We supply robot arms to builders of arc welding cells, who bolt them between their own fixtures and connect them to their own controller and welding source. They need a six-axis arc welding robot that serves long workpieces all round its base and gets the torch inside frames and boxes. It comes on a floor stand and carries its wire spool, feeder and torch.

Cables that hang beside the outer arm catch on clamps and collect spatter, so the torch cable must stay clear of both. Cell builders must be able to narrow the base's swing mechanically. Motors, cables and batteries are changed in the cell with hand tools.

The maker is a machinery builder with its own foundry and machine shop. High-pressure dies and press tools are not available for this volume, and long pieces do not fit the deburring trough.

| Item | Target or limit |
|---|---|
| Volume | 1,500 a year |
| Reach, base axis to wrist centre | 2,010 mm |
| Payload | 10 kg, centred up to 80 mm ahead of the tool flange and 80 mm off its axis |
| Repeatability | ±0.1 mm |
| Speed | three main axes 170°/s, wrist axes 360°/s |
| Base swing | full circle |
| Wrist | roll ±135°, bend 80° and 120°, torch turn ±180° |
| Outer arm, wrist straight | last 700 mm passes a 220 mm square opening |
| Mass with stand, equipment and full spool | 500 kg |
| Supply from controller | 200 V, 2,000 W mean |
| Welding current | 350 A at 60 % duty |
| Floor anchors | four M20 on a 430 mm square |
| Robot foot | four M16 on a 335 mm square, 450 mm above the floor |
| Torch mount | pilot 45 mm, three M5 on a 74 mm circle |
| Wire spool | EN ISO 544, S 300 |

**Design reasoning**

**Reach and what it loads**

1. **Links.** The shoulder stands 150 mm ahead of the base axis, the lower arm is 760 mm long, and the forearm runs 1,082 mm at 200 mm above the elbow. 150 + 760 + √(1,082² + 200²) = 2,010 mm. The 200 mm lifts the forearm's bore clear of the elbow drive.

2. **Load cases.** With estimated link masses, the stretched arm loads the shoulder with (34 × 0.38 + 36 × 0.80 + 15 × 1.41 + 4 × 1.90 + 10 × 2.04) × 9.81 ≈ 890 N m. The elbow carries (36 × 0.04 + 15 × 0.65 + 4 × 1.14 + 10 × 1.28) × 9.81 ≈ 280 N m. The payload's lever about the bend axis is √(180² + 80²) = 197 mm, or 19.3 N m, and the wrist itself adds about 1.6 N m.

3. **Light outside, heavy inside.** Lower arm, elbow, forearm and fork are aluminium A356. Iron is 2.6 times as dense, and every kilogram at mid-arm costs the shoulder 3.7 N m. Base and turret are ductile iron, since their mass lies near the base axis. No balancer is needed: the shoulder drive gives 1,180 N m.

**Keeping the torch cable out of the fixtures**

4. **Cable through the forearm.** A cable outside is easier to change but sweeps the fixtures. The 20 mm torch cable therefore runs in a fixed aluminium tube, 54 × 2 mm, through the roll axis, and leaves between the sides of a forked wrist.

5. **Roll drive beside the bore.** A motor in line would block the passage. A 400 W motor and a 50:1 strain wave unit sit 87 mm to the right. A 64-tooth pinion turns a hollow 110-tooth wheel. An 80 × 120 × 16 mm crossed roller bearing carries the forearm. An eccentric sleeve sets the tooth play.

6. **Wrist motors in the fork.** Motors behind the elbow would need two long nested shafts round the torch tube. Two 150 W motors lie across the fork instead. At 0.8 kg each they add 1.6 × 9.81 × 1.55 ≈ 24 N m at the shoulder, which it can bear. Belts run in the fork's sides. The left one drives an 80:1 strain wave set for bend; the right one drives bevel and spur gears for torch turn.

**Torque and speed at each axis**

7. **Drives.** Cycloidal reducers with their own main bearings carry the three main joints.

| Axis | Motor | Ratio | Rated / peak, N m | Speed |
|---|---|---|---|---|
| Base | 2 kW | 120 | 900 / 2,450 | 197°/s |
| Shoulder | 2 kW | 145.6 | 1,180 / 3,060 | 190°/s |
| Elbow | 1.2 kW | 126 | 405 / 1,030 | 210°/s |
| Roll | 400 W | 85.9 | 42 / 94 | 410°/s |
| Bend | 150 W | 80 | 22 / 43 | 410°/s |
| Torch turn | 150 W | 45 | 12 / 22 | 610°/s |

   Roll is nearest its motor's limit: 410 × 85.9 / 6 = 5,870 rpm of 6,000. The base swings about 149 kg m² when stretched, so 2,450 / 149 = 16 rad/s² brings it to full speed in 0.2 s.

8. **Play at the wire tip.** The torch-turn pinion sits in an eccentric cartridge, set to at most 0.025 mm of play; the bevels are shimmed to 0.02 mm. At the flange that is 0.025/42 + 0.02/(15 × 6) = 0.0008 rad. The wire tip lies 147 mm off the axis, so it moves ±0.06 mm.

**A full circle that still has a stop**

9. **Sliding stop.** A fixed dog against a fixed block loses their widths from the circle. Here the turret's dog pushes a block along a ground 25 mm rod onto a urethane ring, which allows about 182° each way. The loaded arm brings ½ × 149 × 3.44² ≈ 880 J. Ten M10 holes under the turret take bolts that narrow the swing.

10. **Other stops.** Two pads stop the shoulder and one 80 mm buffer stops the elbow. The wrist axes have controller limits only, so a control fault can overwind the wrist's leads. A roll stop isn't in the model yet and must be added.

**Leads that turn with the arm**

11. **Main harness.** It lies loose for 1,060 mm, in which it makes one loop on an acetal plate in the base and rises through a 55 mm tube in the base axis. It then goes up the outside of the lower arm in a sleeve. Five 16 mm² leads carry the welding current; thin leads flex better than one thick one. Heating equals 350 × √0.6 = 271 A, or 3.4 A/mm².

12. **Wrist leads.** Five 5 mm leads lie outside the torch tube. They reach 64 mm across inside a 66 mm bore. Each has 358 mm free in the forearm to wind as it rolls.

**Stand and foot**

13. **Stand.** A 350 × 8 mm square tube between a 20 mm floor plate and a 40 mm top puts the foot at 450 mm. The shoulder's peak torque alone pulls 3,060 / 0.335 / 2 = 4.6 kN on each of two M16 bolts; the arm's inertia force, 505 mm above the foot, adds to that.

**Making**

- Base, turret, lower arm, elbow housing, wrist body: sand cast, all but the wrist body with cores, then milled. Patterns suit 1,500 a year.
- Forearm tube, fork, fork covers, elbow box cover, wrist cap: gravity die cast, then milled. Sand cores form the closed rooms, and outside walls have draft.
- Sleeves, flanges, hubs and shafts: turned. Made gears are hobbed and hardened; roll and torch-turn teeth are ground.
- Sheet covers and brackets: laser cut, and bent where they need it, with no press tools. Long ones have edges broken on the mill.
- Stand: cut, welded, then tapped and reamed.
- Bought: motors with brakes and encoders, reducers, bearings, seals, bevels, belts, connectors, feeder, torch and spool hub.

**Assembly and service**

1. Join base reducer, turret and base, with the cable tube, and lower them over the glide plate onto the stand.
2. Fit the base motor, shoulder reducer, lower arm and shoulder motor.
3. Build the elbow with both its drives on the bench, then bolt it to the lower arm.
4. Add the forearm tube. Build the wrist into the fork, and push torch tube and wrist leads through as the fork goes on.
5. Fit feeder, torch cable and torch, then the main harness and connector plate, and close base, turret and elbow.
6. Fit wrist motors and belts, close the fork covers, and add the spool.

The notched turret cover slides off round the harness. Wrist motors come out under the fork covers. The roll motor comes out with its sleeve, once feeder, torch cable, lead cap and guide tube are off, so its tooth play is then set again. The shoulder and elbow brakes leave with their motors, so a bolt-on prop must first hold the arm; it has to be worked out for 890 and 280 N m. A spare battery socket lets a new pack be plugged in before the old one is unplugged. Gauge pins reset each axis to zero.

**Check against the brief**

| Target | Verdict |
|---|---|
| Reach | met, 2,010 mm |
| Payload | bend to be tested: 20.9 of the rated 22 N m leaves 1.1 N m for the torch cable's stiffness, while speeding up draws on the 43 N m peak; the rest met statically: shoulder 890 of 1,180, elbow 280 of 405, roll about 22 of 42 with the wrist motors off its axis, torch turn 7.8 of 12 |
| Repeatability | to be tested; torch-turn gears alone give ±0.06 mm, and the base's spur gears 0.12/73.5/36.75 × 2,010 = 0.09 mm, or ±0.045. Together they can pass the limit, so the base gears' play must be cut first |
| Speed | met: at least 190°/s and 410°/s |
| Base swing | met, ±180° before the stop |
| Wrist | met: ±150°, 90° and 135°, ±210° |
| Opening | met: 195 × 159 mm over the covers |
| Mass | met: 415 kg estimated with 10 kg of wire; a full spool adds 5 to 8 kg |
| Supply | 200 V met; mean power to be tested, since the motors total 5.9 kW |
| Welding current | socket rated 350 A, torch 400 A; their makers must confirm 60 % duty; lead temperature to be tested |
| Anchors, foot, torch, spool | sizes met: 430, 335, 450, 45 and 74 mm, S 300; bolt loads in a full-speed stop to be worked out |
| Torch cable | missed at the fork: inside the arm up to there, but open to spatter between the fork's sides. The cable wears a sleeve of aramid cloth, since spatter would melt a plain plastic one; how long the cloth lasts is to be tested. The model has no shield over that gap; one must be designed. Its stiffness comes off the bend drive's small margin and has to be measured |
| Narrower swing | missed: bolts under the turret narrow it, but one M10 bolt shears below the estimated 60 kN of a full-speed hit. A steel block keyed into the turret's underside must take that hit instead; key and casting have to be worked out for it, which may cost a thicker skirt. The model below still lacks this block, the arm prop, a still thicker arm wall, a stronger base stop, a roll stop, the torch cable's shield and base gears with less play, and all of them hold up its release |
| Service in the cell | missed for the shoulder and elbow motors, which can't be taken out safely until the arm prop is worked out; the rest to be tested |
| Volume | 1,500 a year suits the chosen tooling; not costed |

Weak spots, all open:

- The main harness flexes hard at the ends of base and shoulder travel. The torch cable bends to 54 mm radius at full wrist bend. Both are wearing parts. 54 mm is only 2.7 cable diameters: the cable's maker must allow that, or the bend be cut toward 120°.
- The bend drive has only 5 % static margin at the payload limit, and the torch cable's stiffness takes part of that. If it needs more, a larger strain wave set must go in.
- The lower arm's core openings, in an 18 mm wall with beads, see an estimated 49 MPa at the base's peak torque, near the casting's fatigue limit; to be tested. A full-speed hit on the base stop brings 60 kN × 0.174 m = 10.4 kN m, so some 210 MPa, above A356's yield. A crack there could drop the arm, so the wall round the openings must first be thickened further until both stresses lie safely below those limits, at 3.7 N m on the shoulder for each kilogram.
- The dog strikes about 34 mm above the stop rod's axis, so the rod also bends: 60 kN × 34 mm = 2,040 N m, or 1,330 MPa if it bore that alone, which is too much. A thicker rod or a guided block must be worked out, then tested.

design.py (build123d, millimetres) builds the pieces and their assembly, and ends with product, the parts list, where each made piece names the folder of its shop programs. Its other words: bodies: what moves as one, the first standing still; joins: how the copies of a body hold; joints: a tree, each at 0 in the pose drawn; stops: copies that meet at the end of a range; couples: gears, screws, belts and cables; followers: pushed along until they touch; cables: drawn only; order: each copy with the way it comes from, and how far; show: about six seconds of the product at work; stands: false if it is held, hung or bolted down; mounted: what a wall, door or bench holds; pushed: stays until it is moved on; yearly: how many are made in a year; spec: the ratings, loads, sizes and flows of such a product; drives: what moves each axis; tools: tool points with their payload; harnesses: wires and cables with their ends, holds and runs, cut to length. Part 1 of 6:

FILE: design.py
"""Six-axis hollow-arm arc welding robot of 2,010 mm reach, on a riser, with wire spool, feeder and torch.

Each link is drawn in its own frame with the arm at zero: x forward, y to the robot's left, z up.
A place on a face is (u, v): (y, z) on an X face, (x, z) on a Y face, (x, y) on a Z face.
"""
import math
from bisect import bisect
from collections import namedtuple
from functools import cache
from itertools import accumulate

from build123d import *


# ---------------------------------------------------------------- kinds of feature
# An outline is a list of circles (u, v, r), anticlockwise, joined by tangents; r is negative at a hollow corner.
Skim = namedtuple("Skim", "name side level outline height walled walls_only", defaults=(4, False, False))  # a machined flat
Bore = namedtuple("Bore", "name side level d depth at cored lead fit", defaults=((0, 0), 0, 0, False))
Holes = namedtuple("Holes", "name side level points d depth kind head sink", defaults=("clear", 0, 0))  # clear, tapped or reamed
Break = namedtuple("Break", "name side level size", defaults=(0.4,))  # the square edges round the flats on one level are broken; up to 0.4 this is not drawn
Round = namedtuple("Round", "start outside inside lead", defaults=((), 0.5))  # a turned piece: steps of (diameter, up to z)
Gear = namedtuple("Gear", "module teeth shift start end backlash")  # backlash: what is taken off each tooth
Flap = namedtuple("Flap", "heading reach angle outline holes flaps", defaults=((), ()))  # a bent edge of a sheet
Sheet = namedtuple("Sheet", "thickness outline holes flaps", defaults=((), ()))
Servo = namedtuple("Servo", "square pilot circle screw flange body stator brake length shaft shaft_length key sockets seal", defaults=((),))  # seal: its shaft, seat and width
Socket = namedtuple("Socket", "x y z side d")  # the middle of its mouth, and the way that this looks
Cycloid = namedtuple("Cycloid", "outside pilot back flange front output circle count screw out_circle out_count out_screw bore ratio")


def ring(diameter, count, start=0, at=(0, 0)):
    turns = [math.radians(start + 360 * k / count) for k in range(count)]
    return [(at[0] + diameter / 2 * math.cos(t), at[1] + diameter / 2 * math.sin(t)) for t in turns]


def grid(us, vs):
    return [(u, v) for u in us for v in vs]


def disc(diameter, at=(0, 0)):
    return [(*at, diameter / 2)]


def slot(width, travel, at):
    return [(at[0] - travel, at[1], width / 2), (at[0] + travel, at[1], width / 2)]


def corners(*points):
    """The outline of an anticlockwise polygon (u, v, corner radius)."""
    circles = []
    for before, (u, v, r), after in zip(points[-1:] + points[:-1], points, points[1:] + points[:1]):
        a, b = (Vector(p[0] - u, p[1] - v).normalized() for p in (before, after))
        centre = Vector(u, v) + (a + b) * (r / abs(a.cross(b).Z))
        circles.append((centre.X, centre.Y, math.copysign(r, b.cross(a).Z)))
    return circles


def oblong(u0, u1, v0, v1, r):
    return corners((u0, v0, r), (u1, v0, r), (u1, v1, r), (u0, v1, r))


def inset(outline, by):
    return [(u, v, r - by) for u, v, r in outline]


def swung(outline, angle, about):
    """An outline on the lower arm, where it lies when the arm leans forward by this angle."""
    return [(*tuple(Vector(*about) + Vector(u, v).rotate(Axis.Z, -angle))[:2], r) for u, v, r in outline]


def slit(edge, d, at=(0, 0)):
    """The part of a rubber block's outline that runs from its edge at this u round a hole for a cable, and back."""
    way, (u, v) = math.copysign(1, edge - at[0]), at
    mouth, throat = edge - way / 2, u + way * (d / 2 + 0.6)
    return [(mouth, v - 1.5 * way, 0.5), (throat, v - 1.5 * way, 0.5), (u, v, -d / 2), (throat, v + 1.5 * way, 0.5), (mouth, v + 1.5 * way, 0.5)]


def clip_eye(d):
    """From a P-clip's screw to the middle of the bundle that it holds."""
    return -d / 2 - 8, 0, d / 2 + 2.5


def encoder_nets(axis):
    return ["+5V", "GND", "BAT", "GND", f"DATA_{axis}_P", f"DATA_{axis}_N", "SHIELD"]


def belt_centres(teeth, small, large):
    spare, step = (teeth - (small + large) / 2) * BELT_PITCH, (large - small) * BELT_PITCH / math.pi
    return (spare + math.sqrt(spare**2 - 2 * step**2)) / 4


# ---------------------------------------------------------------- axes
AXES = "SLURBT"
SHOULDER = (150, 505)  # axis L ahead of axis S, and above the foot
LOWER_ARM = 760
ELBOW_OFFSET = 200
FOREARM = 1082
FLANGE_X = 100
POSE = {"S": 35, "L": -6, "U": -27, "R": -6, "B": -7, "T": 10}
RANGE = {"S": (-180, 180), "L": (-105, 155), "U": (-86, 160), "R": (-150, 150), "B": (-135, 90), "T": (-210, 210)}
SPEED = {"S": 197, "L": 190, "U": 210, "R": 410, "B": 410, "T": 610}
PASSAGE = 50  # clear bore for the torch cable

# ---------------------------------------------------------------- shop sizes
DRAFT = 1.2
STOCK = 3  # on the machined faces of castings
SLIP = 0.04  # a pilot is this much under its bore
TIGHT = 0.02  # a pressed seat is this much over its bore
SNUG = 0.01  # the same for the outer ring of a small bearing
PITCH = {3: 0.5, 4: 0.7, 5: 0.8, 6: 1, 8: 1.25, 10: 1.5, 12: 1.75, 16: 2}
CLEAR = {3: 3.4, 4: 4.5, 5: 5.5, 6: 6.6, 8: 9, 10: 11, 12: 13.5, 16: 18}
HEAD = {3: (5.5, 2.5), 4: (7, 3), 5: (8.5, 4), 6: (10, 5), 8: (13, 6), 10: (16, 8), 12: (18, 10), 16: (24, 14)}  # ISO 4762 head, key
BACKLASH, GROUND, LAPPED = 0.06, 0.02, 0.01  # off each tooth: of gears ahead of a reducer, of the last pairs of axes R and T, and of the bevels
ZERO_PIN, SMALL_ZERO_PIN = 6, 4  # a gauge pin through two reamed holes sets a joint to its zero
# Beside a round dowel or a pilot, the second locator is a diamond pin. Its lands stand across the line between the two, and leave 0.05 each way along it
DIAMOND_PLAY, DIAMOND_LAND, DIAMOND_WAIST = 0.02, 0.2, 0.7  # how far its head is under the hole; the widths of land and waist, in diameters
CLINCH_D = 8.7  # shank of a self-clinching nut M6
H8 = 0.05  # how far over its size a large milled bore is aimed
G6 = 0.015  # the same for a ground bore that slides onto a motor's h6 shaft
BUNDLE, SLEEVE, FEEDER_LEAD = 36, 30, 8  # as their clips squeeze them: the harness in the base, its grey length up the arm, and the feeder's own cable

# ---------------------------------------------------------------- bought drives
BIG_SERVO = Servo(130, 110, 145, 8, 12, 126, 111, 152, 180, 22, 40, 6, (Socket(82, -18, -118, "+Z", 26), Socket(78, 18, -154, "+Z", 15)), (28, 40, 7))  # 2 kW, axis L
SWING_SERVO = BIG_SERVO._replace(shaft_length=50)  # axis S
ELBOW_SERVO = Servo(100, 95, 115, 6, 10, 98, 92, 126, 152, 19, 30, 6, (Socket(62, 0, -76, "+X", 22), Socket(52, 0, -139, "+X", 15)), (22, 35, 7))  # 1.2 kW, axis U
ROLL_SERVO = Servo(60, 50, 70, 5, 7, 58, 72, 108, 130, 14, 30, 5, (Socket(39, -9, -84, "+Z", 15), Socket(39, 9, -109, "+Z", 11)), (15, 26, 7))  # 400 W, axis R
WRIST_SERVO = Servo(40, 30, 46, 4, 5, 38, 72, 106, 128, 8, 25, 0, (Socket(27, -6, -22, "+X", 8), Socket(27, 6, -22, "+X", 8)))  # 150 W with two flats on the shaft, axes B and T
SHAFT_SHOULDER = 6  # from a motor's flange to the end of its seal's land
S_REDUCER = Cycloid(250, 199, 20, 22, 52, 168, 233, 12, 10, 132, 9, 12, 71, 36.75)
L_REDUCER = Cycloid(221, 186, 30, 20, 50, 160, 204, 16, 10, 132, 12, 12, 36, 145.6)
U_REDUCER = Cycloid(159, 133, 24, 16, 42, 112, 147, 16, 6, 82, 9, 10, 30, 126)
CYCLOID_PINS = 40
R_RATIO, B_RATIO = 50, 80
# The strain wave unit of axis R, size 20, with z from the seat of its flange
R_UNIT_FLANGE, R_UNIT_BODY, R_UNIT_OUTPUT, R_UNIT_INPUT = (95, 8), (74, -25.5), (62, 19), (34, -31.5)  # diameter, and z of the face
R_UNIT_SHAFT, R_UNIT_BORE, R_UNIT_PILOT = 26, 21, 31
R_CASE_SCREWS, R_OUT_SCREWS, R_IN_SCREWS = ring(84, 12), ring(46, 8), ring(27.5, 6, 30)

# ---------------------------------------------------------------- riser
RISER_HEIGHT = 450
RISER_TOP = Sheet(40, oblong(-200, 200, -200, 200, 15))
COLUMN, COLUMN_WALL = 350, 8
ANCHORS = grid((-215, 215), (-215, 215))
RISER_FOOT = Sheet(20, oblong(-250, 250, -250, 250, 20), [disc(280), *(disc(22, p) for p in ANCHORS)])
RISER_FOOT_CUTS = [Holes("clamping", "+Z", RISER_FOOT.thickness, grid((-140, 140), (-140, 140)), CLEAR[6], RISER_FOOT.thickness + 2)]  # they hold the plate on the mill
RISER_TOP_EDGE, RISER_FOOT_EDGE = 1.5, 0.5  # chamfers on both faces; that of the top is wider than its flame-cut edge strays

# ---------------------------------------------------------------- base
FOOT, FOOT_T = 375, 24
FOOT_BOLTS = grid((-167.5, 167.5), (-167.5, 167.5))  # four M16 on a square of 335
FOOT_DOWELS, FOOT_PIN, FOOT_PIN_SHANK = [(130, -158), (130, 158)], (12, 36), 16
FOOT_PIN_PLAY = 0.06  # the diamond pin's head is so much under its hole, since the riser is drilled in a jig
DRUM_D, DRUM_TOP, DRUM_WALL = 358, 168, 12
DECK_UNDER, DECK_TOP = 74, 95  # the floor that carries reducer S
BOX_REAR, BOX_FRONT, BOX_HALF, BOX_TOP = -310, -186, 112, 165
PLATE_SCREWS = grid((-101, 101), (22, 84, 146)) + grid((-35, 35), (157,))
# The clip is closed on the harness outside the robot; its bracket is screwed in through the connector opening
CLIP_BRACKET_AT, CLIP_BRACKET_HOLES = (-30, 90), grid((-13, 13), (0,))
CLIP_BRACKET_SCREWS = [(CLIP_BRACKET_AT[0] + u, CLIP_BRACKET_AT[1]) for u, _ in CLIP_BRACKET_HOLES]
CLIP_BRACKET = Sheet(4, corners((-22, -10, 4), (22, -10, 4), (22, 24, 0), (-22, 24, 0)), [disc(CLEAR[6], p) for p in CLIP_BRACKET_HOLES], [Flap(90, 24, -90, corners((0, -22, 0), (24, -22, 4), (24, 22, 4), (0, 22, 0)))])
CLIP_BRACKET_CUTS = [Holes("clip screw", "+Y", 34, [(0, -18)], 6, 7, "tapped")]
BASE_EARTH, FOOT_EARTH = (45, 110), (-128, -168)
S_VENT = (-11, 84)  # spent grease leaves under the reducer, through the deck and the left wall
# Stop of axis S: the turret's dog pushes a block along a rod onto a buffer, so that it can turn 182 degrees each way.
# Of the 880 J that the loaded, stretched arm brings at full speed, the buffer's 52 cm3 take 600 at half their length and the arm's own spring the rest, at some 60 kN
S_STOP, S_STOP_TRAVEL, S_STOP_HALF, S_STOP_TOP, S_STOP_FLOOR = (174, 141), 29, 20, DRUM_TOP - 1, 112
S_DOG_HALF, S_DOG_UNDER, S_NOSE_HALF, S_NOSE_TOP = 10, DRUM_TOP + 2.5, 12, 179
S_STOP_ROD, S_BUFFER = (25, 216), (48, 40)
RIB_FRONT, S_STOP_WALL = 214, 20
S_STOP_END = S_STOP_TRAVEL + S_STOP_HALF + S_BUFFER[1]
S_HEAD_HALF, S_HEAD_UNDER, S_ROD_SCREW = S_STOP_END + S_STOP_WALL, S_STOP_FLOOR - 10, (S_STOP[0], -S_STOP_END - S_STOP_WALL / 2)
# The block drags on its rod, so a set screw pegs the rod; its tip seats in the drill's cone
S_ROD_PEG, S_ROD_PEG_DEPTH = (8, 20), 6.75
S_ROD = Round(-S_STOP_ROD[1] / 2, [(S_STOP_ROD[0] - G6, S_STOP_ROD[1] / 2)], (), 1.5)
S_ROD_CUTS = [Holes("peg", "-Y", -S_STOP_ROD[0] / 2, [(0, S_ROD_SCREW[1])], S_ROD_PEG[0] + 0.2, S_ROD_PEG_DEPTH - 0.25)]
S_HEAD = corners((136, -S_HEAD_HALF, 4), (RIB_FRONT, -S_HEAD_HALF, 24), (RIB_FRONT, S_HEAD_HALF, 24), (136, S_HEAD_HALF, 4))
S_STOP_POCKET = oblong(S_STOP[0] - 28, S_STOP[0] + 28, -S_STOP_END, S_STOP_END, 6.5)
S_BLOCK_SIDE = [(S_STOP_HALF, S_STOP_FLOOR + 0.5, 2), (S_STOP_HALF, S_STOP_TOP - 2, 3), (S_NOSE_HALF, S_STOP_TOP - 2, 4), (S_NOSE_HALF, S_NOSE_TOP, 1)]
S_STOP_BLOCK = Sheet(40, corners(*S_BLOCK_SIDE, *((-u, v, r) for u, v, r in S_BLOCK_SIDE[::-1])))
S_STOP_BLOCK_CUTS = [Holes("rod", "+X", S_STOP_HALF, [(S_STOP[1], S_STOP_BLOCK.thickness / 2)], S_STOP_ROD[0] + 0.25, 2 * S_STOP_HALF + 5)]
S_ZERO = (166, 98)
# The loop of the harness glides on an acetal floor, let into the foot, and along a strip on the wall of the cable room
CABLE_ROOM_D, CABLE_ROOM_DRAFT, TUNNEL_Y = DRUM_D - 2 * DRUM_WALL - 14, 2, (-92, 10)
GLIDE_D, GLIDE_STRIP = CABLE_ROOM_D + 12, (2, 60)
GLIDE_PLATE = Sheet(3, disc(GLIDE_D))
GLIDE_SEAT = (GLIDE_D + 1.5, GLIDE_PLATE.thickness + 0.5)  # the foot bears on the riser alone, and the plate is free to grow
HOOD_X, HOOD_HALF, HOOD_TOP = (-310, -250), 84, 223
HOOD_SCREWS = grid((-295, -265), (-98, 98))
S_TUBE_BORE, S_TUBE_TOP = 55, 210
S_TUBE = Round(DECK_UNDER - 4, [(96, DECK_UNDER), (66 - SLIP, DECK_TOP - 1), (60, S_TUBE_TOP)], [(S_TUBE_BORE, S_TUBE_TOP)], 0.8)
S_TUBE_SCREWS = ring(82, 4, 45)
S_OUT_SCREWS = ring(S_REDUCER.out_circle, S_REDUCER.out_count)
BATTERY_WAY = 72
RISER_TOP_CUTS = [
    Holes("foot bolts", "+Z", RISER_TOP.thickness, FOOT_BOLTS, 16, 32, "tapped"),
    Holes("foot dowels", "+Z", RISER_TOP.thickness, FOOT_DOWELS, 12, RISER_TOP.thickness + 2, "reamed"),
]
# The heavy-duty sockets are size 16B for the motors, screws 103 x 32, and size 10B for the encoders, screws 83 x 32
SOCKETS, SOCKET_SPANS = [(-47, 120), (58, 120)], (103, 83)
SOCKET_SCREWS = [(u + a, v + b) for (u, v), span in zip(SOCKETS, SOCKET_SPANS) for a, b in grid((-span / 2, span / 2), (-16, 16))]
BASE_JIG = [Holes("drain and fixture holes", "+Z", DECK_TOP - 3, ring(272, 10, 18), 8, 18)]
BASE_TAPS = [
    Holes("plate screws", "-X", BOX_REAR, PLATE_SCREWS, 5, 11, "tapped"),
    Holes("room for the outer socket screws", "-X", BOX_REAR, SOCKET_SCREWS[:2] + SOCKET_SCREWS[-2:], 6, 2),
    Holes("clip bracket screws", "-X", BOX_FRONT, CLIP_BRACKET_SCREWS, 6, 14, "tapped"),
    Holes("earth screw", "-X", BOX_FRONT, [BASE_EARTH], 5, 10, "tapped"),
    Holes("outer earth screw", "+Z", FOOT_T + 1, [FOOT_EARTH], 5, 10, "tapped"),
    Holes("stop rod screw", "+Z", S_STOP_TOP, [S_ROD_SCREW], S_ROD_PEG[0], 15, "tapped"),
    Holes("stop rod", "-Y", -S_HEAD_HALF, [S_STOP], S_STOP_ROD[0], 2 * S_HEAD_HALF + 2, "reamed"),
    Holes("grease way S", "+Y", DRUM_D / 2 - 2, [S_VENT], 8.5, 105),
    Holes("grease vent S", "+Y", DRUM_D / 2 - 2, [S_VENT], 10, 13, "tapped"),
]
BASE_CUTS = [
    Skim("foot", "-Z", 0, oblong(BOX_REAR - 10, 225, -195, 195, 5), 6),
    Break("foot", "-Z", 0),
    Bore("seat of the glide plate", "-Z", 0, *GLIDE_SEAT, cored=CABLE_ROOM_D - 4),
    Skim("deck underside", "-Z", DECK_UNDER, disc(164), walled=True),
    Bore("cable tube seat", "-Z", DECK_UNDER, 66, 25, cored=60, lead=1, fit=True),
    Holes("reducer bolts", "-Z", DECK_UNDER, S_OUT_SCREWS, CLEAR[12], 26),
    Holes("cable tube screws", "-Z", DECK_UNDER, S_TUBE_SCREWS, 5, 11, "tapped"),
    Holes("foot dowels", "-Z", 0, FOOT_DOWELS, 12, FOOT_T + 2, "reamed"),
    Holes("foot bolts", "-Z", 0, FOOT_BOLTS, CLEAR[16], FOOT_T + 2),
    Skim("connector face, lower half", "-Z", 84, oblong(BOX_REAR - 28, BOX_REAR, -130, 130, 11), 84, True, True),
    Skim("deck", "+Z", DECK_TOP + 3, disc(200), walled=True),
    Bore("reducer pilot", "+Z", DECK_TOP + 3, S_REDUCER.output, 3, cored=60, lead=0.5, fit=True),
    *(Skim("washer seat", "+Z", FOOT_T - 1, disc(33, p), 3, True) for p in FOOT_BOLTS),
    Skim("grease channel", "+Z", S_VENT[1] - 4.5, oblong(S_VENT[0] - 6, S_VENT[0] + 6, 22, 80, 5.5), 16, True),
    Skim("stop pocket", "+Z", S_STOP_FLOOR, S_STOP_POCKET, DRUM_TOP - S_STOP_FLOOR, True),
    Holes("zero pin", "+Z", S_STOP_TOP, [S_ZERO], ZERO_PIN, 8, "reamed"),
    Holes("hood screws", "+Z", BOX_TOP, HOOD_SCREWS, 5, 10, "tapped"),
    Skim("connector face, upper half", "+Z", 82, oblong(BOX_REAR - 28, BOX_REAR, -130, 130, 11), 84, True, True),
    Skim("battery lead way", "+Z", BOX_TOP - 16, oblong(BOX_REAR - 8, BOX_REAR + 20, BATTERY_WAY - 8, BATTERY_WAY + 8, 6), 17, True),
]
S_TUBE_CUTS = [Holes("flange screws", "-Z", S_TUBE.start, S_TUBE_SCREWS, CLEAR[5], 5)]

# The connector plate
PLATE_T = 4
FEEDER_SOCKET, WELD_SOCKET, GAS_UNION = (-72, 34), (-70, 72), (-38, 34)
WELD_TERMINAL = 20  # from the plate's outer face to the face that the lug is bolted to
BOARD_AT, BOARD_SIZE, BOARD_LIFT = (36, 56), (100, 64, 1.6), 8
ENCODER_PLUGS = grid((-27, 0, 27), (-21, -1))
ENCODER_FEED = ["+5V", "GND", *(net for axis in AXES for net in encoder_nets(axis)[4:6]), "SHIELD", "SHIELD"]
BOARD_HOLES = grid((-45, 45), (-27, 27))
BOARD_SCREWS = [(BOARD_AT[0] + u, BOARD_AT[1] + v) for u, v in BOARD_HOLES]
BATTERY_AT = (0, 196)
BATTERY_SCREWS = grid((-36, 36), (BATTERY_AT[1],))
SOCKET_BOARD_AT, SOCKET_BOARD_SIZE, SOCKET_BOARD_HOLES = (62, BATTERY_AT[1]), (32, 42, BOARD_SIZE[2]), grid((0,), (-17, 17))  # the battery plugs in here, under the hood
SOCKET_BOARD_SCREWS = [(SOCKET_BOARD_AT[0] + u, SOCKET_BOARD_AT[1] + v) for u, v in SOCKET_BOARD_HOLES]
EARTH_AT, EARTH_WASHER = (-34, 62), (5.3, 10, 0.6)
CONNECTOR_PLATE = Sheet(PLATE_T, corners((-108, 4, 5), (108, 4, 5), (108, BOX_TOP, 5), (HOOD_HALF + 2, BOX_TOP + 4, 3), (HOOD_HALF + 2, HOOD_TOP, 4), (-HOOD_HALF - 2, HOOD_TOP, 4), (-HOOD_HALF - 2, BOX_TOP + 4, 3), (-108, BOX_TOP, 5)),
                        [*(disc(CLEAR[5], p) for p in PLATE_SCREWS), *(oblong(u - span / 2 + 8.5, u + span / 2 - 8.5, v - 18, v + 18, 2) for (u, v), span in zip(SOCKETS, SOCKET_SPANS)),
                         disc(20.4, FEEDER_SOCKET), disc(20.4, WELD_SOCKET), disc(14.4, GAS_UNION)])
CONNECTOR_PLATE_CUTS = [
    Holes("socket screws", "+Z", PLATE_T, SOCKET_SCREWS, 4, PLATE_T + 2, "tapped"),
    Holes("earth screw", "+Z", PLATE_T, [EARTH_AT], 5, PLATE_T + 2, "tapped"),
    Holes("board and battery screws", "+Z", PLATE_T, BOARD_SCREWS + SOCKET_BOARD_SCREWS + BATTERY_SCREWS, 3, PLATE_T + 2, "tapped"),
]

# ---------------------------------------------------------------- turret
SKIRT_D, SKIRT_Z = 425, 181
TUB_R, TUB_FLOOR, TUB_TOP = 182, 208, 286
S_FACE = DECK_TOP + S_REDUCER.front
S_PINION_TEETH, S_WHEEL_TEETH = Gear(1.5, 30, 0, 171, 187, BACKLASH), Gear(1.5, 98, 0, 172, 186, BACKLASH)
S_MOTOR, S_MOTOR_Z = (0, 1.5 * (30 + 98) / 2), 228
S_BEARING, S_BEARING_Z = (70, 90, 10), 187  # it carries the centre gear's outer end, on the hub of wheel S
HUB_R, L_MOTOR_Y, UPRIGHT_Y, L_FACE = 120, -10, -34, -93
UPRIGHT = [(-68, 208, 16), (131, 208, 16), (*SHOULDER, HUB_R)]
SCOOP = ((146, TUB_TOP), (-30, 612))  # the sloping edge of the wall in front of motor L, as (y, z)
TROUGH = [(-10, 0, TUB_R + 2), (-98, -190, 26), (22, -234, 40), (84, -248, 26)]
SHELF_UNDER = 227
RAMP_Y, RAMP_ANGLE, RAMP_LENGTH = (-242, -182), 50, 72  # the tongue of the cover that the harness leaves under
RAMP_SCREW = (58, -222 - clip_eye(SLEEVE)[0])
TURRET_CLIP, TURRET_CLIP_TURN = (-130, -8, 236), -45
FEEDER_LEAD_CLIP = (-84, -196)
COVER_POST = (8, -146)
TURRET_COVER_SCREWS, SHELF_COVER_SCREWS = [(-130, 130), (-176, 61), (-184, -30), (-149, -123), (-110, -205), (14, -266), COVER_POST], [(56, -266), (97, -261), (130, -152)]
LEAD_WAY, LEAD_WAY_D = (-130, 62), 48  # where the leads of motor L and the feeder leave the trough
GUARD_Y, GUARD_SCREWS = -70, grid((-131, -113), (-88,))
S_CASE_SCREWS = ring(S_REDUCER.circle, S_REDUCER.count, 180 / S_REDUCER.count)
L_CASE_SCREWS = ring(L_REDUCER.circle, L_REDUCER.count, 180 / L_REDUCER.count, SHOULDER)
S_MOTOR_SCREWS, L_MOTOR_SCREWS = (ring(BIG_SERVO.circle, 4, 45, at) for at in (S_MOTOR, SHOULDER))
OVERTRAVEL = 2  # from the controller's limit to the stop
L_STOP_ANGLES = (RANGE["L"][0] - OVERTRAVEL, RANGE["L"][1] + OVERTRAVEL)
L_LUG_HALF, L_STOP_R, L_STOP_Y, L_STOP_BACK = 18, 158, -111, 36  # the arm's lug presses a pad against a block of the casting; its 47 cm3 take 530 of the 640 J at full speed
STOP_PAD, STOP_PAD_PLATE, STOP_PAD_SCREWS = (52, 30, 36), 3, grid((-14, 14), (0,))
STOP_PAD_TAPS = [Holes("stop pad screws", "+Z", 0, STOP_PAD_SCREWS, 5, 11, "tapped")]
S_GROOVE = (150, 207, SKIRT_Z - 0.5)  # under the skirt, for the nose of stop S: radii and roof
S_LIMIT_HOLES = ring(378, 12, -135)[:10]  # bolts that stand down into the groove here narrow the swing
L_ZERO, ZERO_BOSS_X, ZERO_BOSS_Y, ZERO_BOSS_TOP = (8, 146), SHOULDER[0] + 14, L_FACE + 10, 664
ZERO_COVER_HOLES = grid((-14, 14), (0,))
ZERO_COVER = Sheet(2, oblong(-20, 20, -7, 7, 2), [disc(CLEAR[4], p) for p in ZERO_COVER_HOLES])  # keeps the seat of the calibration gauge clean
L_VENT = (SHOULDER[0] - 22, L_FACE + 36, 629)  # on the motor's side of the reducer
LEDGES, LEDGE_Z = [corners((130, -102, 4), (192, -102, 8), (176, -30, 4)), corners((166, 56, 4), (180, 136, 8), (110, 138, 4))], (274, 285)
SPOOL_PAD_Y, SPOOL_PAD_SCREWS = 186, grid((22, 72), (236, 268))
S_GREASE = (58, 0)
TURRET_JIG = [Holes("fixture holes", "+Z", TUB_FLOOR, [(-134, 47), (-92, 108), (-134, -47), (-80, -117), (34, -138), (102, 40)], 8, 66)]
TURRET_CUTS = [
    Skim("reducer S face", "-Z", S_FACE, disc(270)),
    Bore("reducer S pilot", "-Z", S_FACE, S_REDUCER.pilot + H8, 22, cored=190, lead=1, fit=True),
    Bore("wheel bearing seat", "-Z", S_BEARING_Z + 2, S_BEARING[1] - SNUG, S_BEARING[2] - 2, cored=72, lead=0.5, fit=True),
    Bore("seal seat", "-Z", S_BEARING_Z + S_BEARING[2], 80, 12, cored=72, fit=True),
    Holes("reducer S screws", "-Z", S_FACE, S_CASE_SCREWS, 10, 21, "tapped"),
    Holes("limit bolts", "-Z", S_GROOVE[2], S_LIMIT_HOLES, 10, 18, "tapped"),
    Holes("zero pin S", "-Z", S_GROOVE[2], [S_ZERO], ZERO_PIN, 16, "reamed"),
    Skim("motor S pad", "+Z", S_MOTOR_Z, corners(*((u, S_MOTOR[1] + v, 22) for u, v in ((-68, -68), (68, -68), (68, 68), (-68, 68)))), 60, True),
    Bore("motor S pilot", "+Z", S_MOTOR_Z, BIG_SERVO.pilot, 6, S_MOTOR, lead=1, fit=True),
    Bore("pinion room", "+Z", S_MOTOR_Z - 6, 52, 55, S_MOTOR),
    Holes("motor S screws", "+Z", S_MOTOR_Z, S_MOTOR_SCREWS, 8, 16, "tapped"),
    Holes("cover screws", "+Z", TUB_TOP, TURRET_COVER_SCREWS + SHELF_COVER_SCREWS, 5, 11, "tapped"),
    Holes("clip screw", "+Z", TURRET_CLIP[2], [TURRET_CLIP[:2]], 6, 13, "tapped"),
    Holes("grease port S", "+Z", TUB_FLOOR, [S_GREASE], 6, 17, "tapped"),
    Skim("reducer L face", "-Y", L_FACE, disc(2 * HUB_R + 16, SHOULDER), walled=True),
    *(Skim("stop pad seat", "-Y", L_FACE - 1, swung(oblong(*sorted((way * (L_LUG_HALF - 4), way * (L_LUG_HALF + STOP_PAD[2]))), L_STOP_R - 38, L_STOP_R + 38, 11), angle, SHOULDER), 34, True) for way, angle in zip((-1, 1), L_STOP_ANGLES)),
    Break("reducer L face", "-Y", L_FACE),
    Break("stop blocks", "-Y", L_STOP_Y - STOP_PAD[1] / 2),
    Bore("reducer L pilot", "-Y", L_FACE, L_REDUCER.pilot + H8, L_REDUCER.back + 11, SHOULDER, 126, 1, True),
    Holes("reducer L screws", "-Y", L_FACE, L_CASE_SCREWS, 10, 23, "tapped"),
    Holes("zero pin L", "-Y", L_FACE - STOCK, [(SHOULDER[0] + L_ZERO[0], SHOULDER[1] + L_ZERO[1])], ZERO_PIN, 28, "reamed"),
    Skim("motor L pad", "+Y", L_MOTOR_Y, disc(176, SHOULDER), walled=True),
    Break("motor L pad", "+Y", L_MOTOR_Y),
    Bore("motor L pilot", "+Y", L_MOTOR_Y, BIG_SERVO.pilot, 20, SHOULDER, 102, 1, True),
    Holes("motor L screws", "+Y", L_MOTOR_Y, L_MOTOR_SCREWS, 8, 15, "tapped"),
    Skim("spool bracket pad", "+Y", SPOOL_PAD_Y, oblong(-5, 100, 212, 295, 11), walled=True),
    Holes("spool bracket screws", "+Y", SPOOL_PAD_Y, SPOOL_PAD_SCREWS, 8, 14, "tapped"),
]
TURRET_TAPS = [
    Holes("grease vent L", "+Z", L_VENT[2], [L_VENT[:2]], 6, 36, "tapped"),
    Holes("zero cover screws", "+Z", ZERO_BOSS_TOP, [(ZERO_BOSS_X + u, ZERO_BOSS_Y) for u, _ in ZERO_COVER_HOLES], 4, 8, "tapped"),
]
# The cover's two ways for the harness are open toward the front, so that it slides on and off round them; a small cover, fitted before the lower arm, closes the shelf ahead of it
COVER_SEAM, COVER_SIDES, RAMP_WAY = 40, (-272, -101), oblong(0, RAMP_LENGTH + 20, RAMP_Y[0] - 6, RAMP_Y[1] + 6, 2)
SEAM_Y, RAMP_NOTCH = (COVER_SIDES[0] + 3, RAMP_Y[0] - 9, RAMP_Y[1] + 9, COVER_SIDES[1] - 3), [(u, v, -r) for u, v, r in RAMP_WAY]
REAR_SEAM, FRONT_SEAM = ([(x, y, 3) for y in SEAM_Y] for x in (COVER_SEAM - 3, COVER_SEAM + 3.5))
LEAD_NOTCH = [(-107, LEAD_WAY[1] - 15, 3), (*LEAD_WAY, -LEAD_WAY_D / 2), (-107, LEAD_WAY[1] + 15, 3)]
SHELF_COVER = Sheet(3, [FRONT_SEAM[0], *inset(TROUGH[3:], 2), (144, -106, 5), FRONT_SEAM[3], FRONT_SEAM[2], RAMP_NOTCH[2], RAMP_NOTCH[1], FRONT_SEAM[1]], [disc(CLEAR[5], p) for p in SHELF_COVER_SCREWS])
TURRET_COVER = Sheet(3, [(-10, 0, TUB_R), *inset(TROUGH[1:3], 2), *REAR_SEAM[:2], RAMP_NOTCH[0], RAMP_NOTCH[3], *REAR_SEAM[2:],
                         (-99, -96, -5), (-99, -35, -5), (30, -20, 10), (30, 20, 10), (-99, 35, -5), *LEAD_NOTCH, (-109, 147, 5)],
                     [disc(CLEAR[5], p) for p in TURRET_COVER_SCREWS],
                     [Flap(0, 0, RAMP_ANGLE, corners((0, RAMP_Y[0], 0), (RAMP_LENGTH, RAMP_Y[0], 6), (RAMP_LENGTH, RAMP_Y[1], 6), (0, RAMP_Y[1], 0)), [disc(CLEAR[6], RAMP_SCREW)])])
TURRET_COVER_CUTS = [Holes("clinch nut", "+Z", 3, [FEEDER_LEAD_CLIP], CLINCH_D, 5), Holes("guard screws", "+Z", 3, GUARD_SCREWS, 5, 5, "tapped")]
GUARD_FOOT, GUARD_ROOT = (-140, -64), TUB_TOP + 9  # a plate on the cover shields the plugs of motor S from spatter
PLUG_GUARD = Sheet(3, corners((GUARD_FOOT[0], GUARD_ROOT, 0), (GUARD_FOOT[1], GUARD_ROOT, 0), (GUARD_FOOT[1], 398, 4), (-168, 398, 4), (-168, 350, 4), (GUARD_FOOT[0], 350, 6)), [],
                   [Flap(-90, -GUARD_ROOT, 90, corners((0, GUARD_FOOT[0], 0), (22, GUARD_FOOT[0], 4), (22, GUARD_FOOT[1], 4), (0, GUARD_FOOT[1], 0)), [disc(CLEAR[5], (GUARD_Y - 6 - y, x)) for x, y in GUARD_SCREWS])])
S_WHEEL_SCREWS = ring(86, 8)
S_WHEEL = Round(172, [(150, 186), (75, S_BEARING_Z), (S_BEARING[0] + SNUG, S_BEARING_Z + S_BEARING[2])], [(70, 177), (62, S_BEARING_Z + S_BEARING[2])])
S_WHEEL_CUTS = [Holes("wheel screws", "+Z", 180, S_WHEEL_SCREWS, CLEAR[4], 9, head=8, sink=6)]
S_PINION_SEAT, S_END_WASHER = 177, (CLEAR[6], 28, 3)  # the keyed pinion slides on, so that no press loads the motor's bearings, and a screw in the shaft's end clamps it to the shoulder
S_PINION = Round(171, [(48, 187), (38, S_MOTOR_Z - SHAFT_SHOULDER)], [(S_END_WASHER[1] + 1, S_PINION_SEAT), (SWING_SERVO.shaft + G6, S_MOTOR_Z - SHAFT_SHOULDER)])

# Wire spool to EN ISO 544, S 300
SPOOL_AT, SPOOL_D, SPOOL_WIDTH, SPOOL_BORE = (130, 558), 300, 103, 50.5
CONDUIT_FOOT = (290, 659)
CONDUIT_BUSH = (14.2, 18, 32, 3)  # the wire is live, so two bushes keep its coupling off the bracket: bore, neck, collar and its thickness
SPOOL_BRACKET = Sheet(8, corners((6, 220, 8), (88, 220, 8), (160, 535, 12), (CONDUIT_FOOT[0] + 18, 535, 20), (CONDUIT_FOOT[0] + 18, CONDUIT_FOOT[1], 0), (CONDUIT_FOOT[0] - 18, CONDUIT_FOOT[1], 0), (CONDUIT_FOOT[0] - 18, 585, 12), (88, 585, 20), (6, 290, 20)),
                      [*(disc(CLEAR[8], p) for p in SPOOL_PAD_SCREWS), disc(CLEAR[12], SPOOL_AT)],
                      [Flap(90, CONDUIT_FOOT[1], -90, corners((0, -CONDUIT_FOOT[0] - 18, 0), (62, -CONDUIT_FOOT[0] - 18, 6), (62, -CONDUIT_FOOT[0] + 18, 6), (0, -CONDUIT_FOOT[0] + 18, 0)), [disc(CONDUIT_BUSH[1] + 0.4, (40, -CONDUIT_FOOT[0]))])])

# ---------------------------------------------------------------- lower arm
ARM_PARTING, ARM_WALL = -150, 12
ARM_ROWS = [(z, -half, half, outer, inner, (5, 3.2), ARM_PARTING) for z, half, outer, inner in (
    (20, 112, -178, -112), (95, 97, -186, -124), (175, 76, -198, -136), (260, 66, -204, -138), (400, 64, -204, -138),
    (550, 69, -202, -137), (650, 75, -184, -122), (745, 80, -155, -102))]
ARM_ROOM = (140, 640)  # the cored length
ARM_WINDOWS = [(313, 72), (468, 62)]  # height and diameter of the round openings in the inner face
ARM_INNER_WALL, WINDOW_BEAD, WINDOW_BEAD_Y = 18, 18, -168  # that face is thicker and a bead inside rims each opening, whose edge so sees 49 MPa at the peak torque of axis S
ARM_FACE, WINDOW_EDGE = -138, 4
ARM_THREADS = grid((-10, 10), (372, 414))  # between the openings, where the face carries least
L_OUT, L_HUB_OUT = L_FACE - L_REDUCER.front, -180
U_FACE = -76
U_OUT, U_HUB_OUT, U_HUB_R = U_FACE - U_REDUCER.front, -154, 89
ELBOW_AT = (0, LOWER_ARM)
CHANNEL_Z, CHANNEL_HALF, CHANNEL_FLOOR, CHANNEL_TOP = (262, 520), 25, -203, -228
CHANNEL_SCREWS = grid((-40, 40), (CHANNEL_Z[0] + 24, CHANNEL_Z[1] - 24))
CHANNEL_RIBS = [((CHANNEL_Z[0] + 12, 38.5, CHANNEL_TOP - 2), (100, 58, -181)), ((CHANNEL_Z[1] - 12, 38.5, CHANNEL_TOP - 2), (660, 52, -174))]  # the walls run out as ribs: z, x and y of their crests
CLAMP_Z, CLAMP_T, CLAMP_SEAT = (CHANNEL_Z[0] + 14, CHANNEL_Z[1] - 34), 20, 4
L_OUT_SCREWS = ring(L_REDUCER.out_circle, L_REDUCER.out_count)
U_OUT_SCREWS = ring(U_REDUCER.out_circle, U_REDUCER.out_count, 0, ELBOW_AT)
L_PLUGS, U_PLUGS = ring(70, 3, 90), ring(42, 2, 0, ELBOW_AT)
L_WASHER, U_WASHER = (13, 30, 6), (10.5, 25, 4)  # DIN 7349, hardened: they spread the bolts' preload to under 100 MPa
U_BOSS_Y, U_ZERO, U_COVER_AT = -86, (-35, -116), (-35, LOWER_ARM - 142)
ARM_EARTH = (14, 365)
LOWER_ARM_JIG = [  # the grease ports, and plugged holes that hold the casting on the mill
    Holes("shoulder", "-Y", L_HUB_OUT - STOCK, [(0, 0), *L_PLUGS], 6, 36, "tapped"),
    Holes("elbow", "-Y", U_HUB_OUT - STOCK, [ELBOW_AT, *U_PLUGS], 6, 36, "tapped"),
]
LOWER_ARM_CUTS = [
    Bore("shoulder rim", "+Y", L_FACE + 1, 250, 4, cored=218),
    Break("shoulder rim", "+Y", L_FACE - 3),
    Bore("shoulder cup", "+Y", L_FACE - 3, 227, 44, cored=218, lead=1),
    Skim("shoulder floor", "+Y", L_OUT + 3, disc(216), walled=True),
    Bore("reducer L pilot", "+Y", L_OUT + 3, L_REDUCER.output, 3, lead=0.5, fit=True),
    Bore("elbow rim", "+Y", U_FACE + 1, 190, 4, ELBOW_AT, 156),
    Break("elbow rim", "+Y", U_FACE - 3),
    Bore("elbow cup", "+Y", U_FACE - 3, 164, 36, ELBOW_AT, 156, 1),
    Skim("elbow floor", "+Y", U_OUT + 3, disc(150, ELBOW_AT), walled=True),
    Bore("reducer U pilot", "+Y", U_OUT + 3, U_REDUCER.output, 3, ELBOW_AT, lead=0.5, fit=True),
    Holes("accessory threads", "+Y", ARM_FACE, ARM_THREADS, 6, 10, "tapped"),
    Holes("zero pin L", "+Y", L_FACE - 6, [L_ZERO], ZERO_PIN, 12, "reamed"),
    Holes("zero pin U", "+Y", U_BOSS_Y, [(U_ZERO[0], LOWER_ARM + U_ZERO[1])], ZERO_PIN, 12, "reamed"),
    Holes("zero cover screws", "+Y", U_BOSS_Y, [(U_COVER_AT[0] + u, U_COVER_AT[1]) for u, _ in ZERO_COVER_HOLES], 4, 8, "tapped"),
    *(Skim("bolt seat L", "-Y", L_HUB_OUT, disc(L_WASHER[1] + 1, p), 6, True) for p in L_OUT_SCREWS),
    *(Skim("bolt seat U", "-Y", U_OUT - 24, disc(U_WASHER[1] + 0.6, p), 28, True) for p in U_OUT_SCREWS),
    Break("bolt seats U", "-Y", U_HUB_OUT - STOCK),
    Holes("reducer L bolts", "-Y", L_HUB_OUT, L_OUT_SCREWS, CLEAR[12], 38),
    Holes("reducer U bolts", "-Y", U_OUT - 24, U_OUT_SCREWS, CLEAR[10], 25),
    Skim("channel top", "-Y", CHANNEL_TOP, oblong(-58, 58, CHANNEL_Z[0] - 8, CHANNEL_Z[1] + 8, 11), walled=True),
    Skim("harness channel", "-Y", CHANNEL_FLOOR, oblong(-CHANNEL_HALF, CHANNEL_HALF, CHANNEL_Z[0] - 14, CHANNEL_Z[1] + 14, 11), 26, True),
    *(Skim("clamp seat", "-Y", CHANNEL_FLOOR + CLAMP_SEAT, oblong(-CHANNEL_HALF - 7, CHANNEL_HALF + 7, z, z + CLAMP_T, 7), 30, True) for z in CLAMP_Z),
    Break("channel top", "-Y", CHANNEL_TOP),
    Holes("cover screws", "-Y", CHANNEL_TOP, CHANNEL_SCREWS, 6, 15, "tapped"),
    Holes("earth screw", "-Y", CHANNEL_FLOOR, [ARM_EARTH], 5, 13, "tapped"),
]

# ---------------------------------------------------------------- elbow housing
ELBOW_R, ELBOW_LEFT, U_MOTOR_Y = 98, 26, -9
U_STOP, U_STOP_Y, U_BUFFER = ring(282, 1, 53)[0], -137, (80, 26)  # one buffer, 18 proud of its post, which either flank of the lower arm meets
U_POST = slot(44, 17, (U_STOP[0] + 17, U_STOP[1]))
U_VENT = (3 - ELBOW_R, U_FACE + 29, 0)  # on the motor's side of the reducer
STRUT = [(0, 0, ELBOW_R - 3), (258, 156, 22), (150, 172, 22), (70, 150, -52)]
STRUT_WALL = 10
BARREL_D, BARREL_X = 144, (112, 300)
R_AXIS = (0, ELBOW_OFFSET)
# Axis R: motor and reducer lie beside the bore, and a pinion drives the hollow wheel, which carries the forearm in a crossed roller bearing
R_MOTOR_X, R_UNIT_X = 150, 211.5
R_IN_X, R_OUT_X = R_UNIT_X + R_UNIT_INPUT[1], R_UNIT_X + R_UNIT_OUTPUT[1]
R_PINION_TEETH, R_WHEEL_TEETH = Gear(1, 64, 0, R_OUT_X, 245, GROUND), Gear(1, 110, 0, 231, 244, GROUND)
R_MOTOR = (-(R_PINION_TEETH.teeth + R_WHEEL_TEETH.teeth) / 2, ELBOW_OFFSET)
R_BEARING_D, R_BEARING_OD, R_BEARING_B = 80, 120, 16
R_BEARING_PITCH, R_BEARING_ROLLER, R_BEARING_SEAM = 99, 6.1, 120  # rollers' circle, roller, and the diameter at which the split shows
R_BEARING_X, R_FRONT_SEAL = 270, (90, 110, 12)
# The drive's sleeve is eccentric. Two screws on its flat rock it until the ground teeth have 0.01 of play at their tightest, and lock it
R_SLEEVE_D, R_ECCENTRIC, R_SLEEVE_FLAT, R_SLEEVE_FLAT_X, R_BOSS_X, R_PAD_Z = 96, 0.4, 38, 173, 160, 260
R_SLEEVE_SEAT, R_SLEEVE_SCREWS = (R_MOTOR[0], ELBOW_OFFSET + R_ECCENTRIC), grid((R_SLEEVE_FLAT_X,), (R_MOTOR[0] - 20, R_MOTOR[0] + 20))
SIDE_BOX, SIDE_FLOOR, SIDE_BOX_Y, SIDE_COVER_Y = oblong(158, 288, 122, 252, 36), -104, -160, -216
SIDE_COVER_DRAFT = 3  # the halves of its die shut on each other at this angle, across the two notches
SIDE_SCREWS = [(180, 238), (264, 239), (278, 166), (226, 132)]
NOZZLE, NOZZLE_ANGLE, NOZZLE_Y = (150, 114), 225, -187  # where the harness enters the side cover, and which way the mouth looks
SPOUT_SEAT = (22, -21, -26)  # a rubber block lies in the spout, which is open toward the joint: its half width, its floor and its inner end
SIDE_WAY_X, SIDE_WAY_T, SIDE_WAY_Y, SIDE_WAY_Z = 166, 12, (-196, -142), (184, 226)  # a second one sits in a groove of the cover and lies across the joint, where the leads leave toward the rear
SIDE_TRUNK, SIDE_WRIST = (26, (-179, 206)), (13, (-153, 197))  # its two holes
PORT_AT = (140, 72)
PORT_SCREWS = ring(52, 3, 90, PORT_AT)
FEEDER_PAD_Z, FEEDER_PAD_SCREWS = 102, grid((-46, -8), (-38, -6))
FEEDER_SCREWS = [(-100, -57), (-20, -57), (-10, 44)]
R_SEAT_X = 288
R_CAP_SCREWS = ring(130, 12, 15)
R_TUBE_SCREWS = ring(83, 4, 45)
U_CASE_SCREWS = ring(U_REDUCER.circle, U_REDUCER.count, 180 / U_REDUCER.count)
U_MOTOR_SCREWS = ring(ELBOW_SERVO.circle, 4, 45)
TOP_PADS, TOP_PAD_Z = [(190, 0), (248, 0)], 284
R_GREASE = TOP_PADS[0]
R_VENT = (BARREL_D / 2, 248, ELBOW_OFFSET)  # beyond the wheel
FEEDER_CLIP = (121, -127, 146)
R_ZERO = 78  # above the axis
ELBOW_CUTS = [
    Skim("side box face", "-Y", SIDE_BOX_Y, oblong(120, 296, 84, 260, 3)),
    Skim("lead way", "-Y", SIDE_WAY_Y[1], oblong(SIDE_WAY_X - 16, SIDE_WAY_X + 19, *SIDE_WAY_Z, 6.5), 18, True),
    Break("side box face", "-Y", SIDE_BOX_Y),
    Holes("side cover screws", "-Y", SIDE_BOX_Y, SIDE_SCREWS, 5, 12, "tapped"),
    Skim("reducer U face", "-Y", U_FACE, disc(206), walled=True),
    Break("reducer U face", "-Y", U_FACE),
    Bore("reducer U pilot", "-Y", U_FACE, U_REDUCER.pilot, U_REDUCER.back + 10, cored=84, lead=1, fit=True),
    Holes("reducer U screws", "-Y", U_FACE, U_CASE_SCREWS, 6, 16, "tapped"),
    Skim("buffer seat", "-Y", U_STOP_Y, inset(U_POST, -2), walled=True),
    Bore("buffer pilot", "-Y", U_STOP_Y, 24, 9, U_STOP, lead=0.5),
    Holes("buffer screw", "-Y", U_STOP_Y + 9, [U_STOP], 12, 23, "tapped"),
    Holes("zero pin U", "-Y", U_FACE + 1, [U_ZERO], ZERO_PIN, 22, "reamed"),
    Skim("motor U pad", "+Y", U_MOTOR_Y, disc(140), walled=True),
    Bore("motor U pilot", "+Y", U_MOTOR_Y, ELBOW_SERVO.pilot, 12, cored=84, lead=1, fit=True),
    Holes("motor U screws", "+Y", U_MOTOR_Y, U_MOTOR_SCREWS, 6, 12, "tapped"),
    Holes("port cover screws", "+Y", ELBOW_LEFT, PORT_SCREWS, 4, 16, "tapped"),
    Holes("grease vent R", "+Y", R_VENT[0], [R_VENT[1:]], 6, 16, "tapped"),
    Skim("barrel front", "+X", BARREL_X[1], disc(176, R_AXIS)),
    Break("barrel front", "+X", BARREL_X[1]),

    Bore("room for the bearing cap", "+X", BARREL_X[1], 139, BARREL_X[1] - R_SEAT_X, R_AXIS, 106, 0.5),
    Bore("bearing R seat", "+X", R_SEAT_X, R_BEARING_OD, R_SEAT_X - R_BEARING_X, R_AXIS, 106, 1, True),
    Bore("way for wheel R", "+X", R_BEARING_X, 113, 16, R_AXIS, 106),
    Holes("bearing cap screws", "+X", R_SEAT_X, [(u, v + ELBOW_OFFSET) for u, v in R_CAP_SCREWS], 4, 11.5, "tapped"),
    Holes("zero pin R", "+X", BARREL_X[1], [(0, ELBOW_OFFSET + R_ZERO)], SMALL_ZERO_PIN, 8, "reamed"),
    Skim("barrel rear", "-X", BARREL_X[0], oblong(-80, 80, 140, 280, 11), walled=True),
    Break("barrel rear", "-X", BARREL_X[0]),
    Bore("guide tube seat", "-X", BARREL_X[0], 72, 70, R_AXIS, 65, 0.5, True),
    Holes("guide tube screws", "-X", BARREL_X[0], [(u, v + ELBOW_OFFSET) for u, v in R_TUBE_SCREWS], 4, 9, "tapped"),
    Bore("drive R seat", "-X", BARREL_X[0], R_SLEEVE_D, R_UNIT_X + R_UNIT_FLANGE[1] - BARREL_X[0], R_SLEEVE_SEAT, 86, 1, True),
    Bore("room for its screw heads", "-X", R_UNIT_X + R_UNIT_FLANGE[1], 91, 4, R_SLEEVE_SEAT, 78),
    Holes("grease vent U", "-X", U_VENT[0], [U_VENT[1:]], 6, 31, "tapped", 12, 3),
    Skim("feeder pad", "+Z", FEEDER_PAD_Z, oblong(-76, 22, -76, 32, 11), walled=True),
    Holes("feeder bracket screws", "+Z", FEEDER_PAD_Z, FEEDER_PAD_SCREWS, 8, 17, "tapped"),
    Holes("room for the tip of a feeder screw", "+Z", FEEDER_PAD_Z, FEEDER_SCREWS[1:2], 7, 3),
    Skim("top pads", "+Z", TOP_PAD_Z, oblong(165, 275, -30, 30, 3)),
    Skim("pad of the sleeve screws", "+Z", R_PAD_Z, oblong(R_SLEEVE_FLAT_X - 24, R_SLEEVE_FLAT_X + 24, R_MOTOR[0] - 40, R_MOTOR[0] + 32, 11), walled=True),
    Skim("clip seat", "+Z", FEEDER_CLIP[2], oblong(FEEDER_CLIP[0] - 22, FEEDER_CLIP[0] + 21, FEEDER_CLIP[1] - 20, FEEDER_CLIP[1] + 40, 11), walled=True),
    Break("top pads", "+Z", TOP_PAD_Z),
    Break("pad of the sleeve screws", "+Z", R_PAD_Z),
    Holes("grease port R", "+Z", TOP_PAD_Z, [R_GREASE], 6, 29, "tapped"),
    Holes("sleeve screws", "+Z", R_PAD_Z, R_SLEEVE_SCREWS, 8, 20, "tapped"),
    Holes("accessory thread", "+Z", TOP_PAD_Z, TOP_PADS[1:], 6, 12, "tapped"),
]
ELBOW_TAPS = [Holes("clip screw", "+Z", FEEDER_CLIP[2], [FEEDER_CLIP[:2]], 6, 11, "tapped")]
SIDE_COVER_CUTS = [
    Skim("joint face", "+Y", SIDE_BOX_Y, oblong(120, 296, 84, 260, 3)),
    Holes("screws", "+Y", SIDE_BOX_Y, SIDE_SCREWS, CLEAR[5], 41),
    *(Skim("screw seat", "-Y", SIDE_BOX_Y - 40, disc(10, p), 17, True) for p in SIDE_SCREWS),
]
PORT_COVER = Sheet(2, disc(64), [disc(CLEAR[4], p) for p in ring(52, 3, -90)])
# The torch cable runs in a fixed tube through axis R, and the wrist's own leads outside it. Tube and leads come with the fork, plugs first;
# the cap then goes over the plugs, each lead slips into its keyhole, and two set screws hold the tube's end
TORCH_TUBE_D, TORCH_TUBE_X = 54, (88, 702)
R_TUBE_FACE = BARREL_X[0] - 4
R_WAY, R_TUBE_END, R_REAR_SEAL = 66, 231, (70, 80, 5)
R_TUBE = Round(R_TUBE_FACE - 3, [(76 - SLIP, R_TUBE_FACE), (92, BARREL_X[0]), (72 - SLIP, BARREL_X[0] + 10), (R_REAR_SEAL[0], R_TUBE_END)], [(69, BARREL_X[0] + 8), (R_WAY, R_TUBE_END)], 0.6)
WRIST_LEADS, WRIST_LEAD_D = {"T encoder": 234, "T power": 252, "fork earth": 270, "B power": 288, "B encoder": 306}, 5  # where each lies round the axis
LEAD_HOLES = [ring(64, 1, angle)[0] for angle in WRIST_LEADS.values()]
LEAD_CAP = Round(TORCH_TUBE_X[0], [(92, R_TUBE_FACE)], [(TORCH_TUBE_D + 0.2, 98), (76, R_TUBE_FACE)])
LEAD_GATES = [[(*ring(d, 1, angle)[0], WRIST_LEAD_D / 2 + 0.1) for d in (50, 64)] for angle in WRIST_LEADS.values()]
# Beyond the narrow bore a rubber ring, stretched onto the tube, presses each lead to it in a notch
LEAD_RING_X, LEAD_RING_BORE, LEAD_CIRCLE = 352, TORCH_TUBE_D - 0.6, TORCH_TUBE_D + WRIST_LEAD_D
RING_NOTCHES = [(*ring(d, 1, angle + turn)[0], r) for angle in WRIST_LEADS.values() for d, turn, r in ((55, -6.3, -0.5), (LEAD_CIRCLE, 0, WRIST_LEAD_D / 2), (55, 6.3, -0.5))]
LEAD_RING = Sheet(12, [(0, 0, 32), *((*ring(LEAD_CIRCLE, 1, angle)[0], 7) for angle in WRIST_LEADS.values())], [disc(LEAD_RING_BORE) + RING_NOTCHES])
TORCH_TUBE_SCREW_X, LEAD_CAP_FLAT = LEAD_CAP.start + 5, 45.2  # two screws seat on flats of the cap, and their tips peg the tube
LEAD_CAP_FLATS = [oblong(LEAD_CAP_FLAT, LEAD_CAP_FLAT + 12, -15, 15, 5.5), oblong(-15, 15, LEAD_CAP_FLAT, LEAD_CAP_FLAT + 12, 5.5)]
LEAD_CAP_CUTS = [*(Bore("lead", "-Z", LEAD_CAP.start, WRIST_LEAD_D + 2, 10.5, p) for p in LEAD_HOLES), *(Skim("its gate", "-Z", LEAD_CAP.start + 10.5, gate, 10.5, True) for gate in LEAD_GATES),
                 *(Skim("screw flat", "-Z", LEAD_CAP.start + 9, flat, 9, True) for flat in LEAD_CAP_FLATS), Holes("screws", "-Z", LEAD_CAP.start, R_TUBE_SCREWS, CLEAR[4], 21)]
LEAD_CAP_TAPS = [Holes("tube screw", side, LEAD_CAP_FLAT, [(0, TORCH_TUBE_SCREW_X)], 4, 21, "tapped") for side in ("+X", "+Y")]
TORCH_TUBE_HOLES = [Holes("peg", cut.side, TORCH_TUBE_D / 2, cut.points, 4.2, 4) for cut in LEAD_CAP_TAPS]
R_TUBE_CUTS = [Holes("flange screws", "-Z", R_TUBE_FACE, R_TUBE_SCREWS, CLEAR[4], 5)]
R_WHEEL_SCREWS, R_WHEEL_END, R_SEAL_X = ring(73, 12), R_BEARING_X + 6, 229  # the screws clamp the bearing's inner ring between wheel and roll flange
R_WHEEL = Round(R_SEAL_X - R_REAR_SEAL[2], [(88, R_WHEEL_TEETH.start), (112, R_WHEEL_TEETH.end), (90, R_BEARING_X), (R_BEARING_D + SNUG, R_WHEEL_END)],
                [(R_REAR_SEAL[1], R_SEAL_X), (72, R_TUBE_END + 1), (R_WAY, R_WHEEL_END)])
R_WHEEL_CUTS = [Holes("wheel screws", "+Z", R_WHEEL_END, R_WHEEL_SCREWS, 4, 11.5, "tapped")]
R_CAP = Round(R_BEARING_X + R_BEARING_B, [(R_BEARING_OD - SLIP, R_SEAT_X + 0.2), (138, R_SEAT_X + 6), (121, 299)], [(R_FRONT_SEAL[1], 299)])
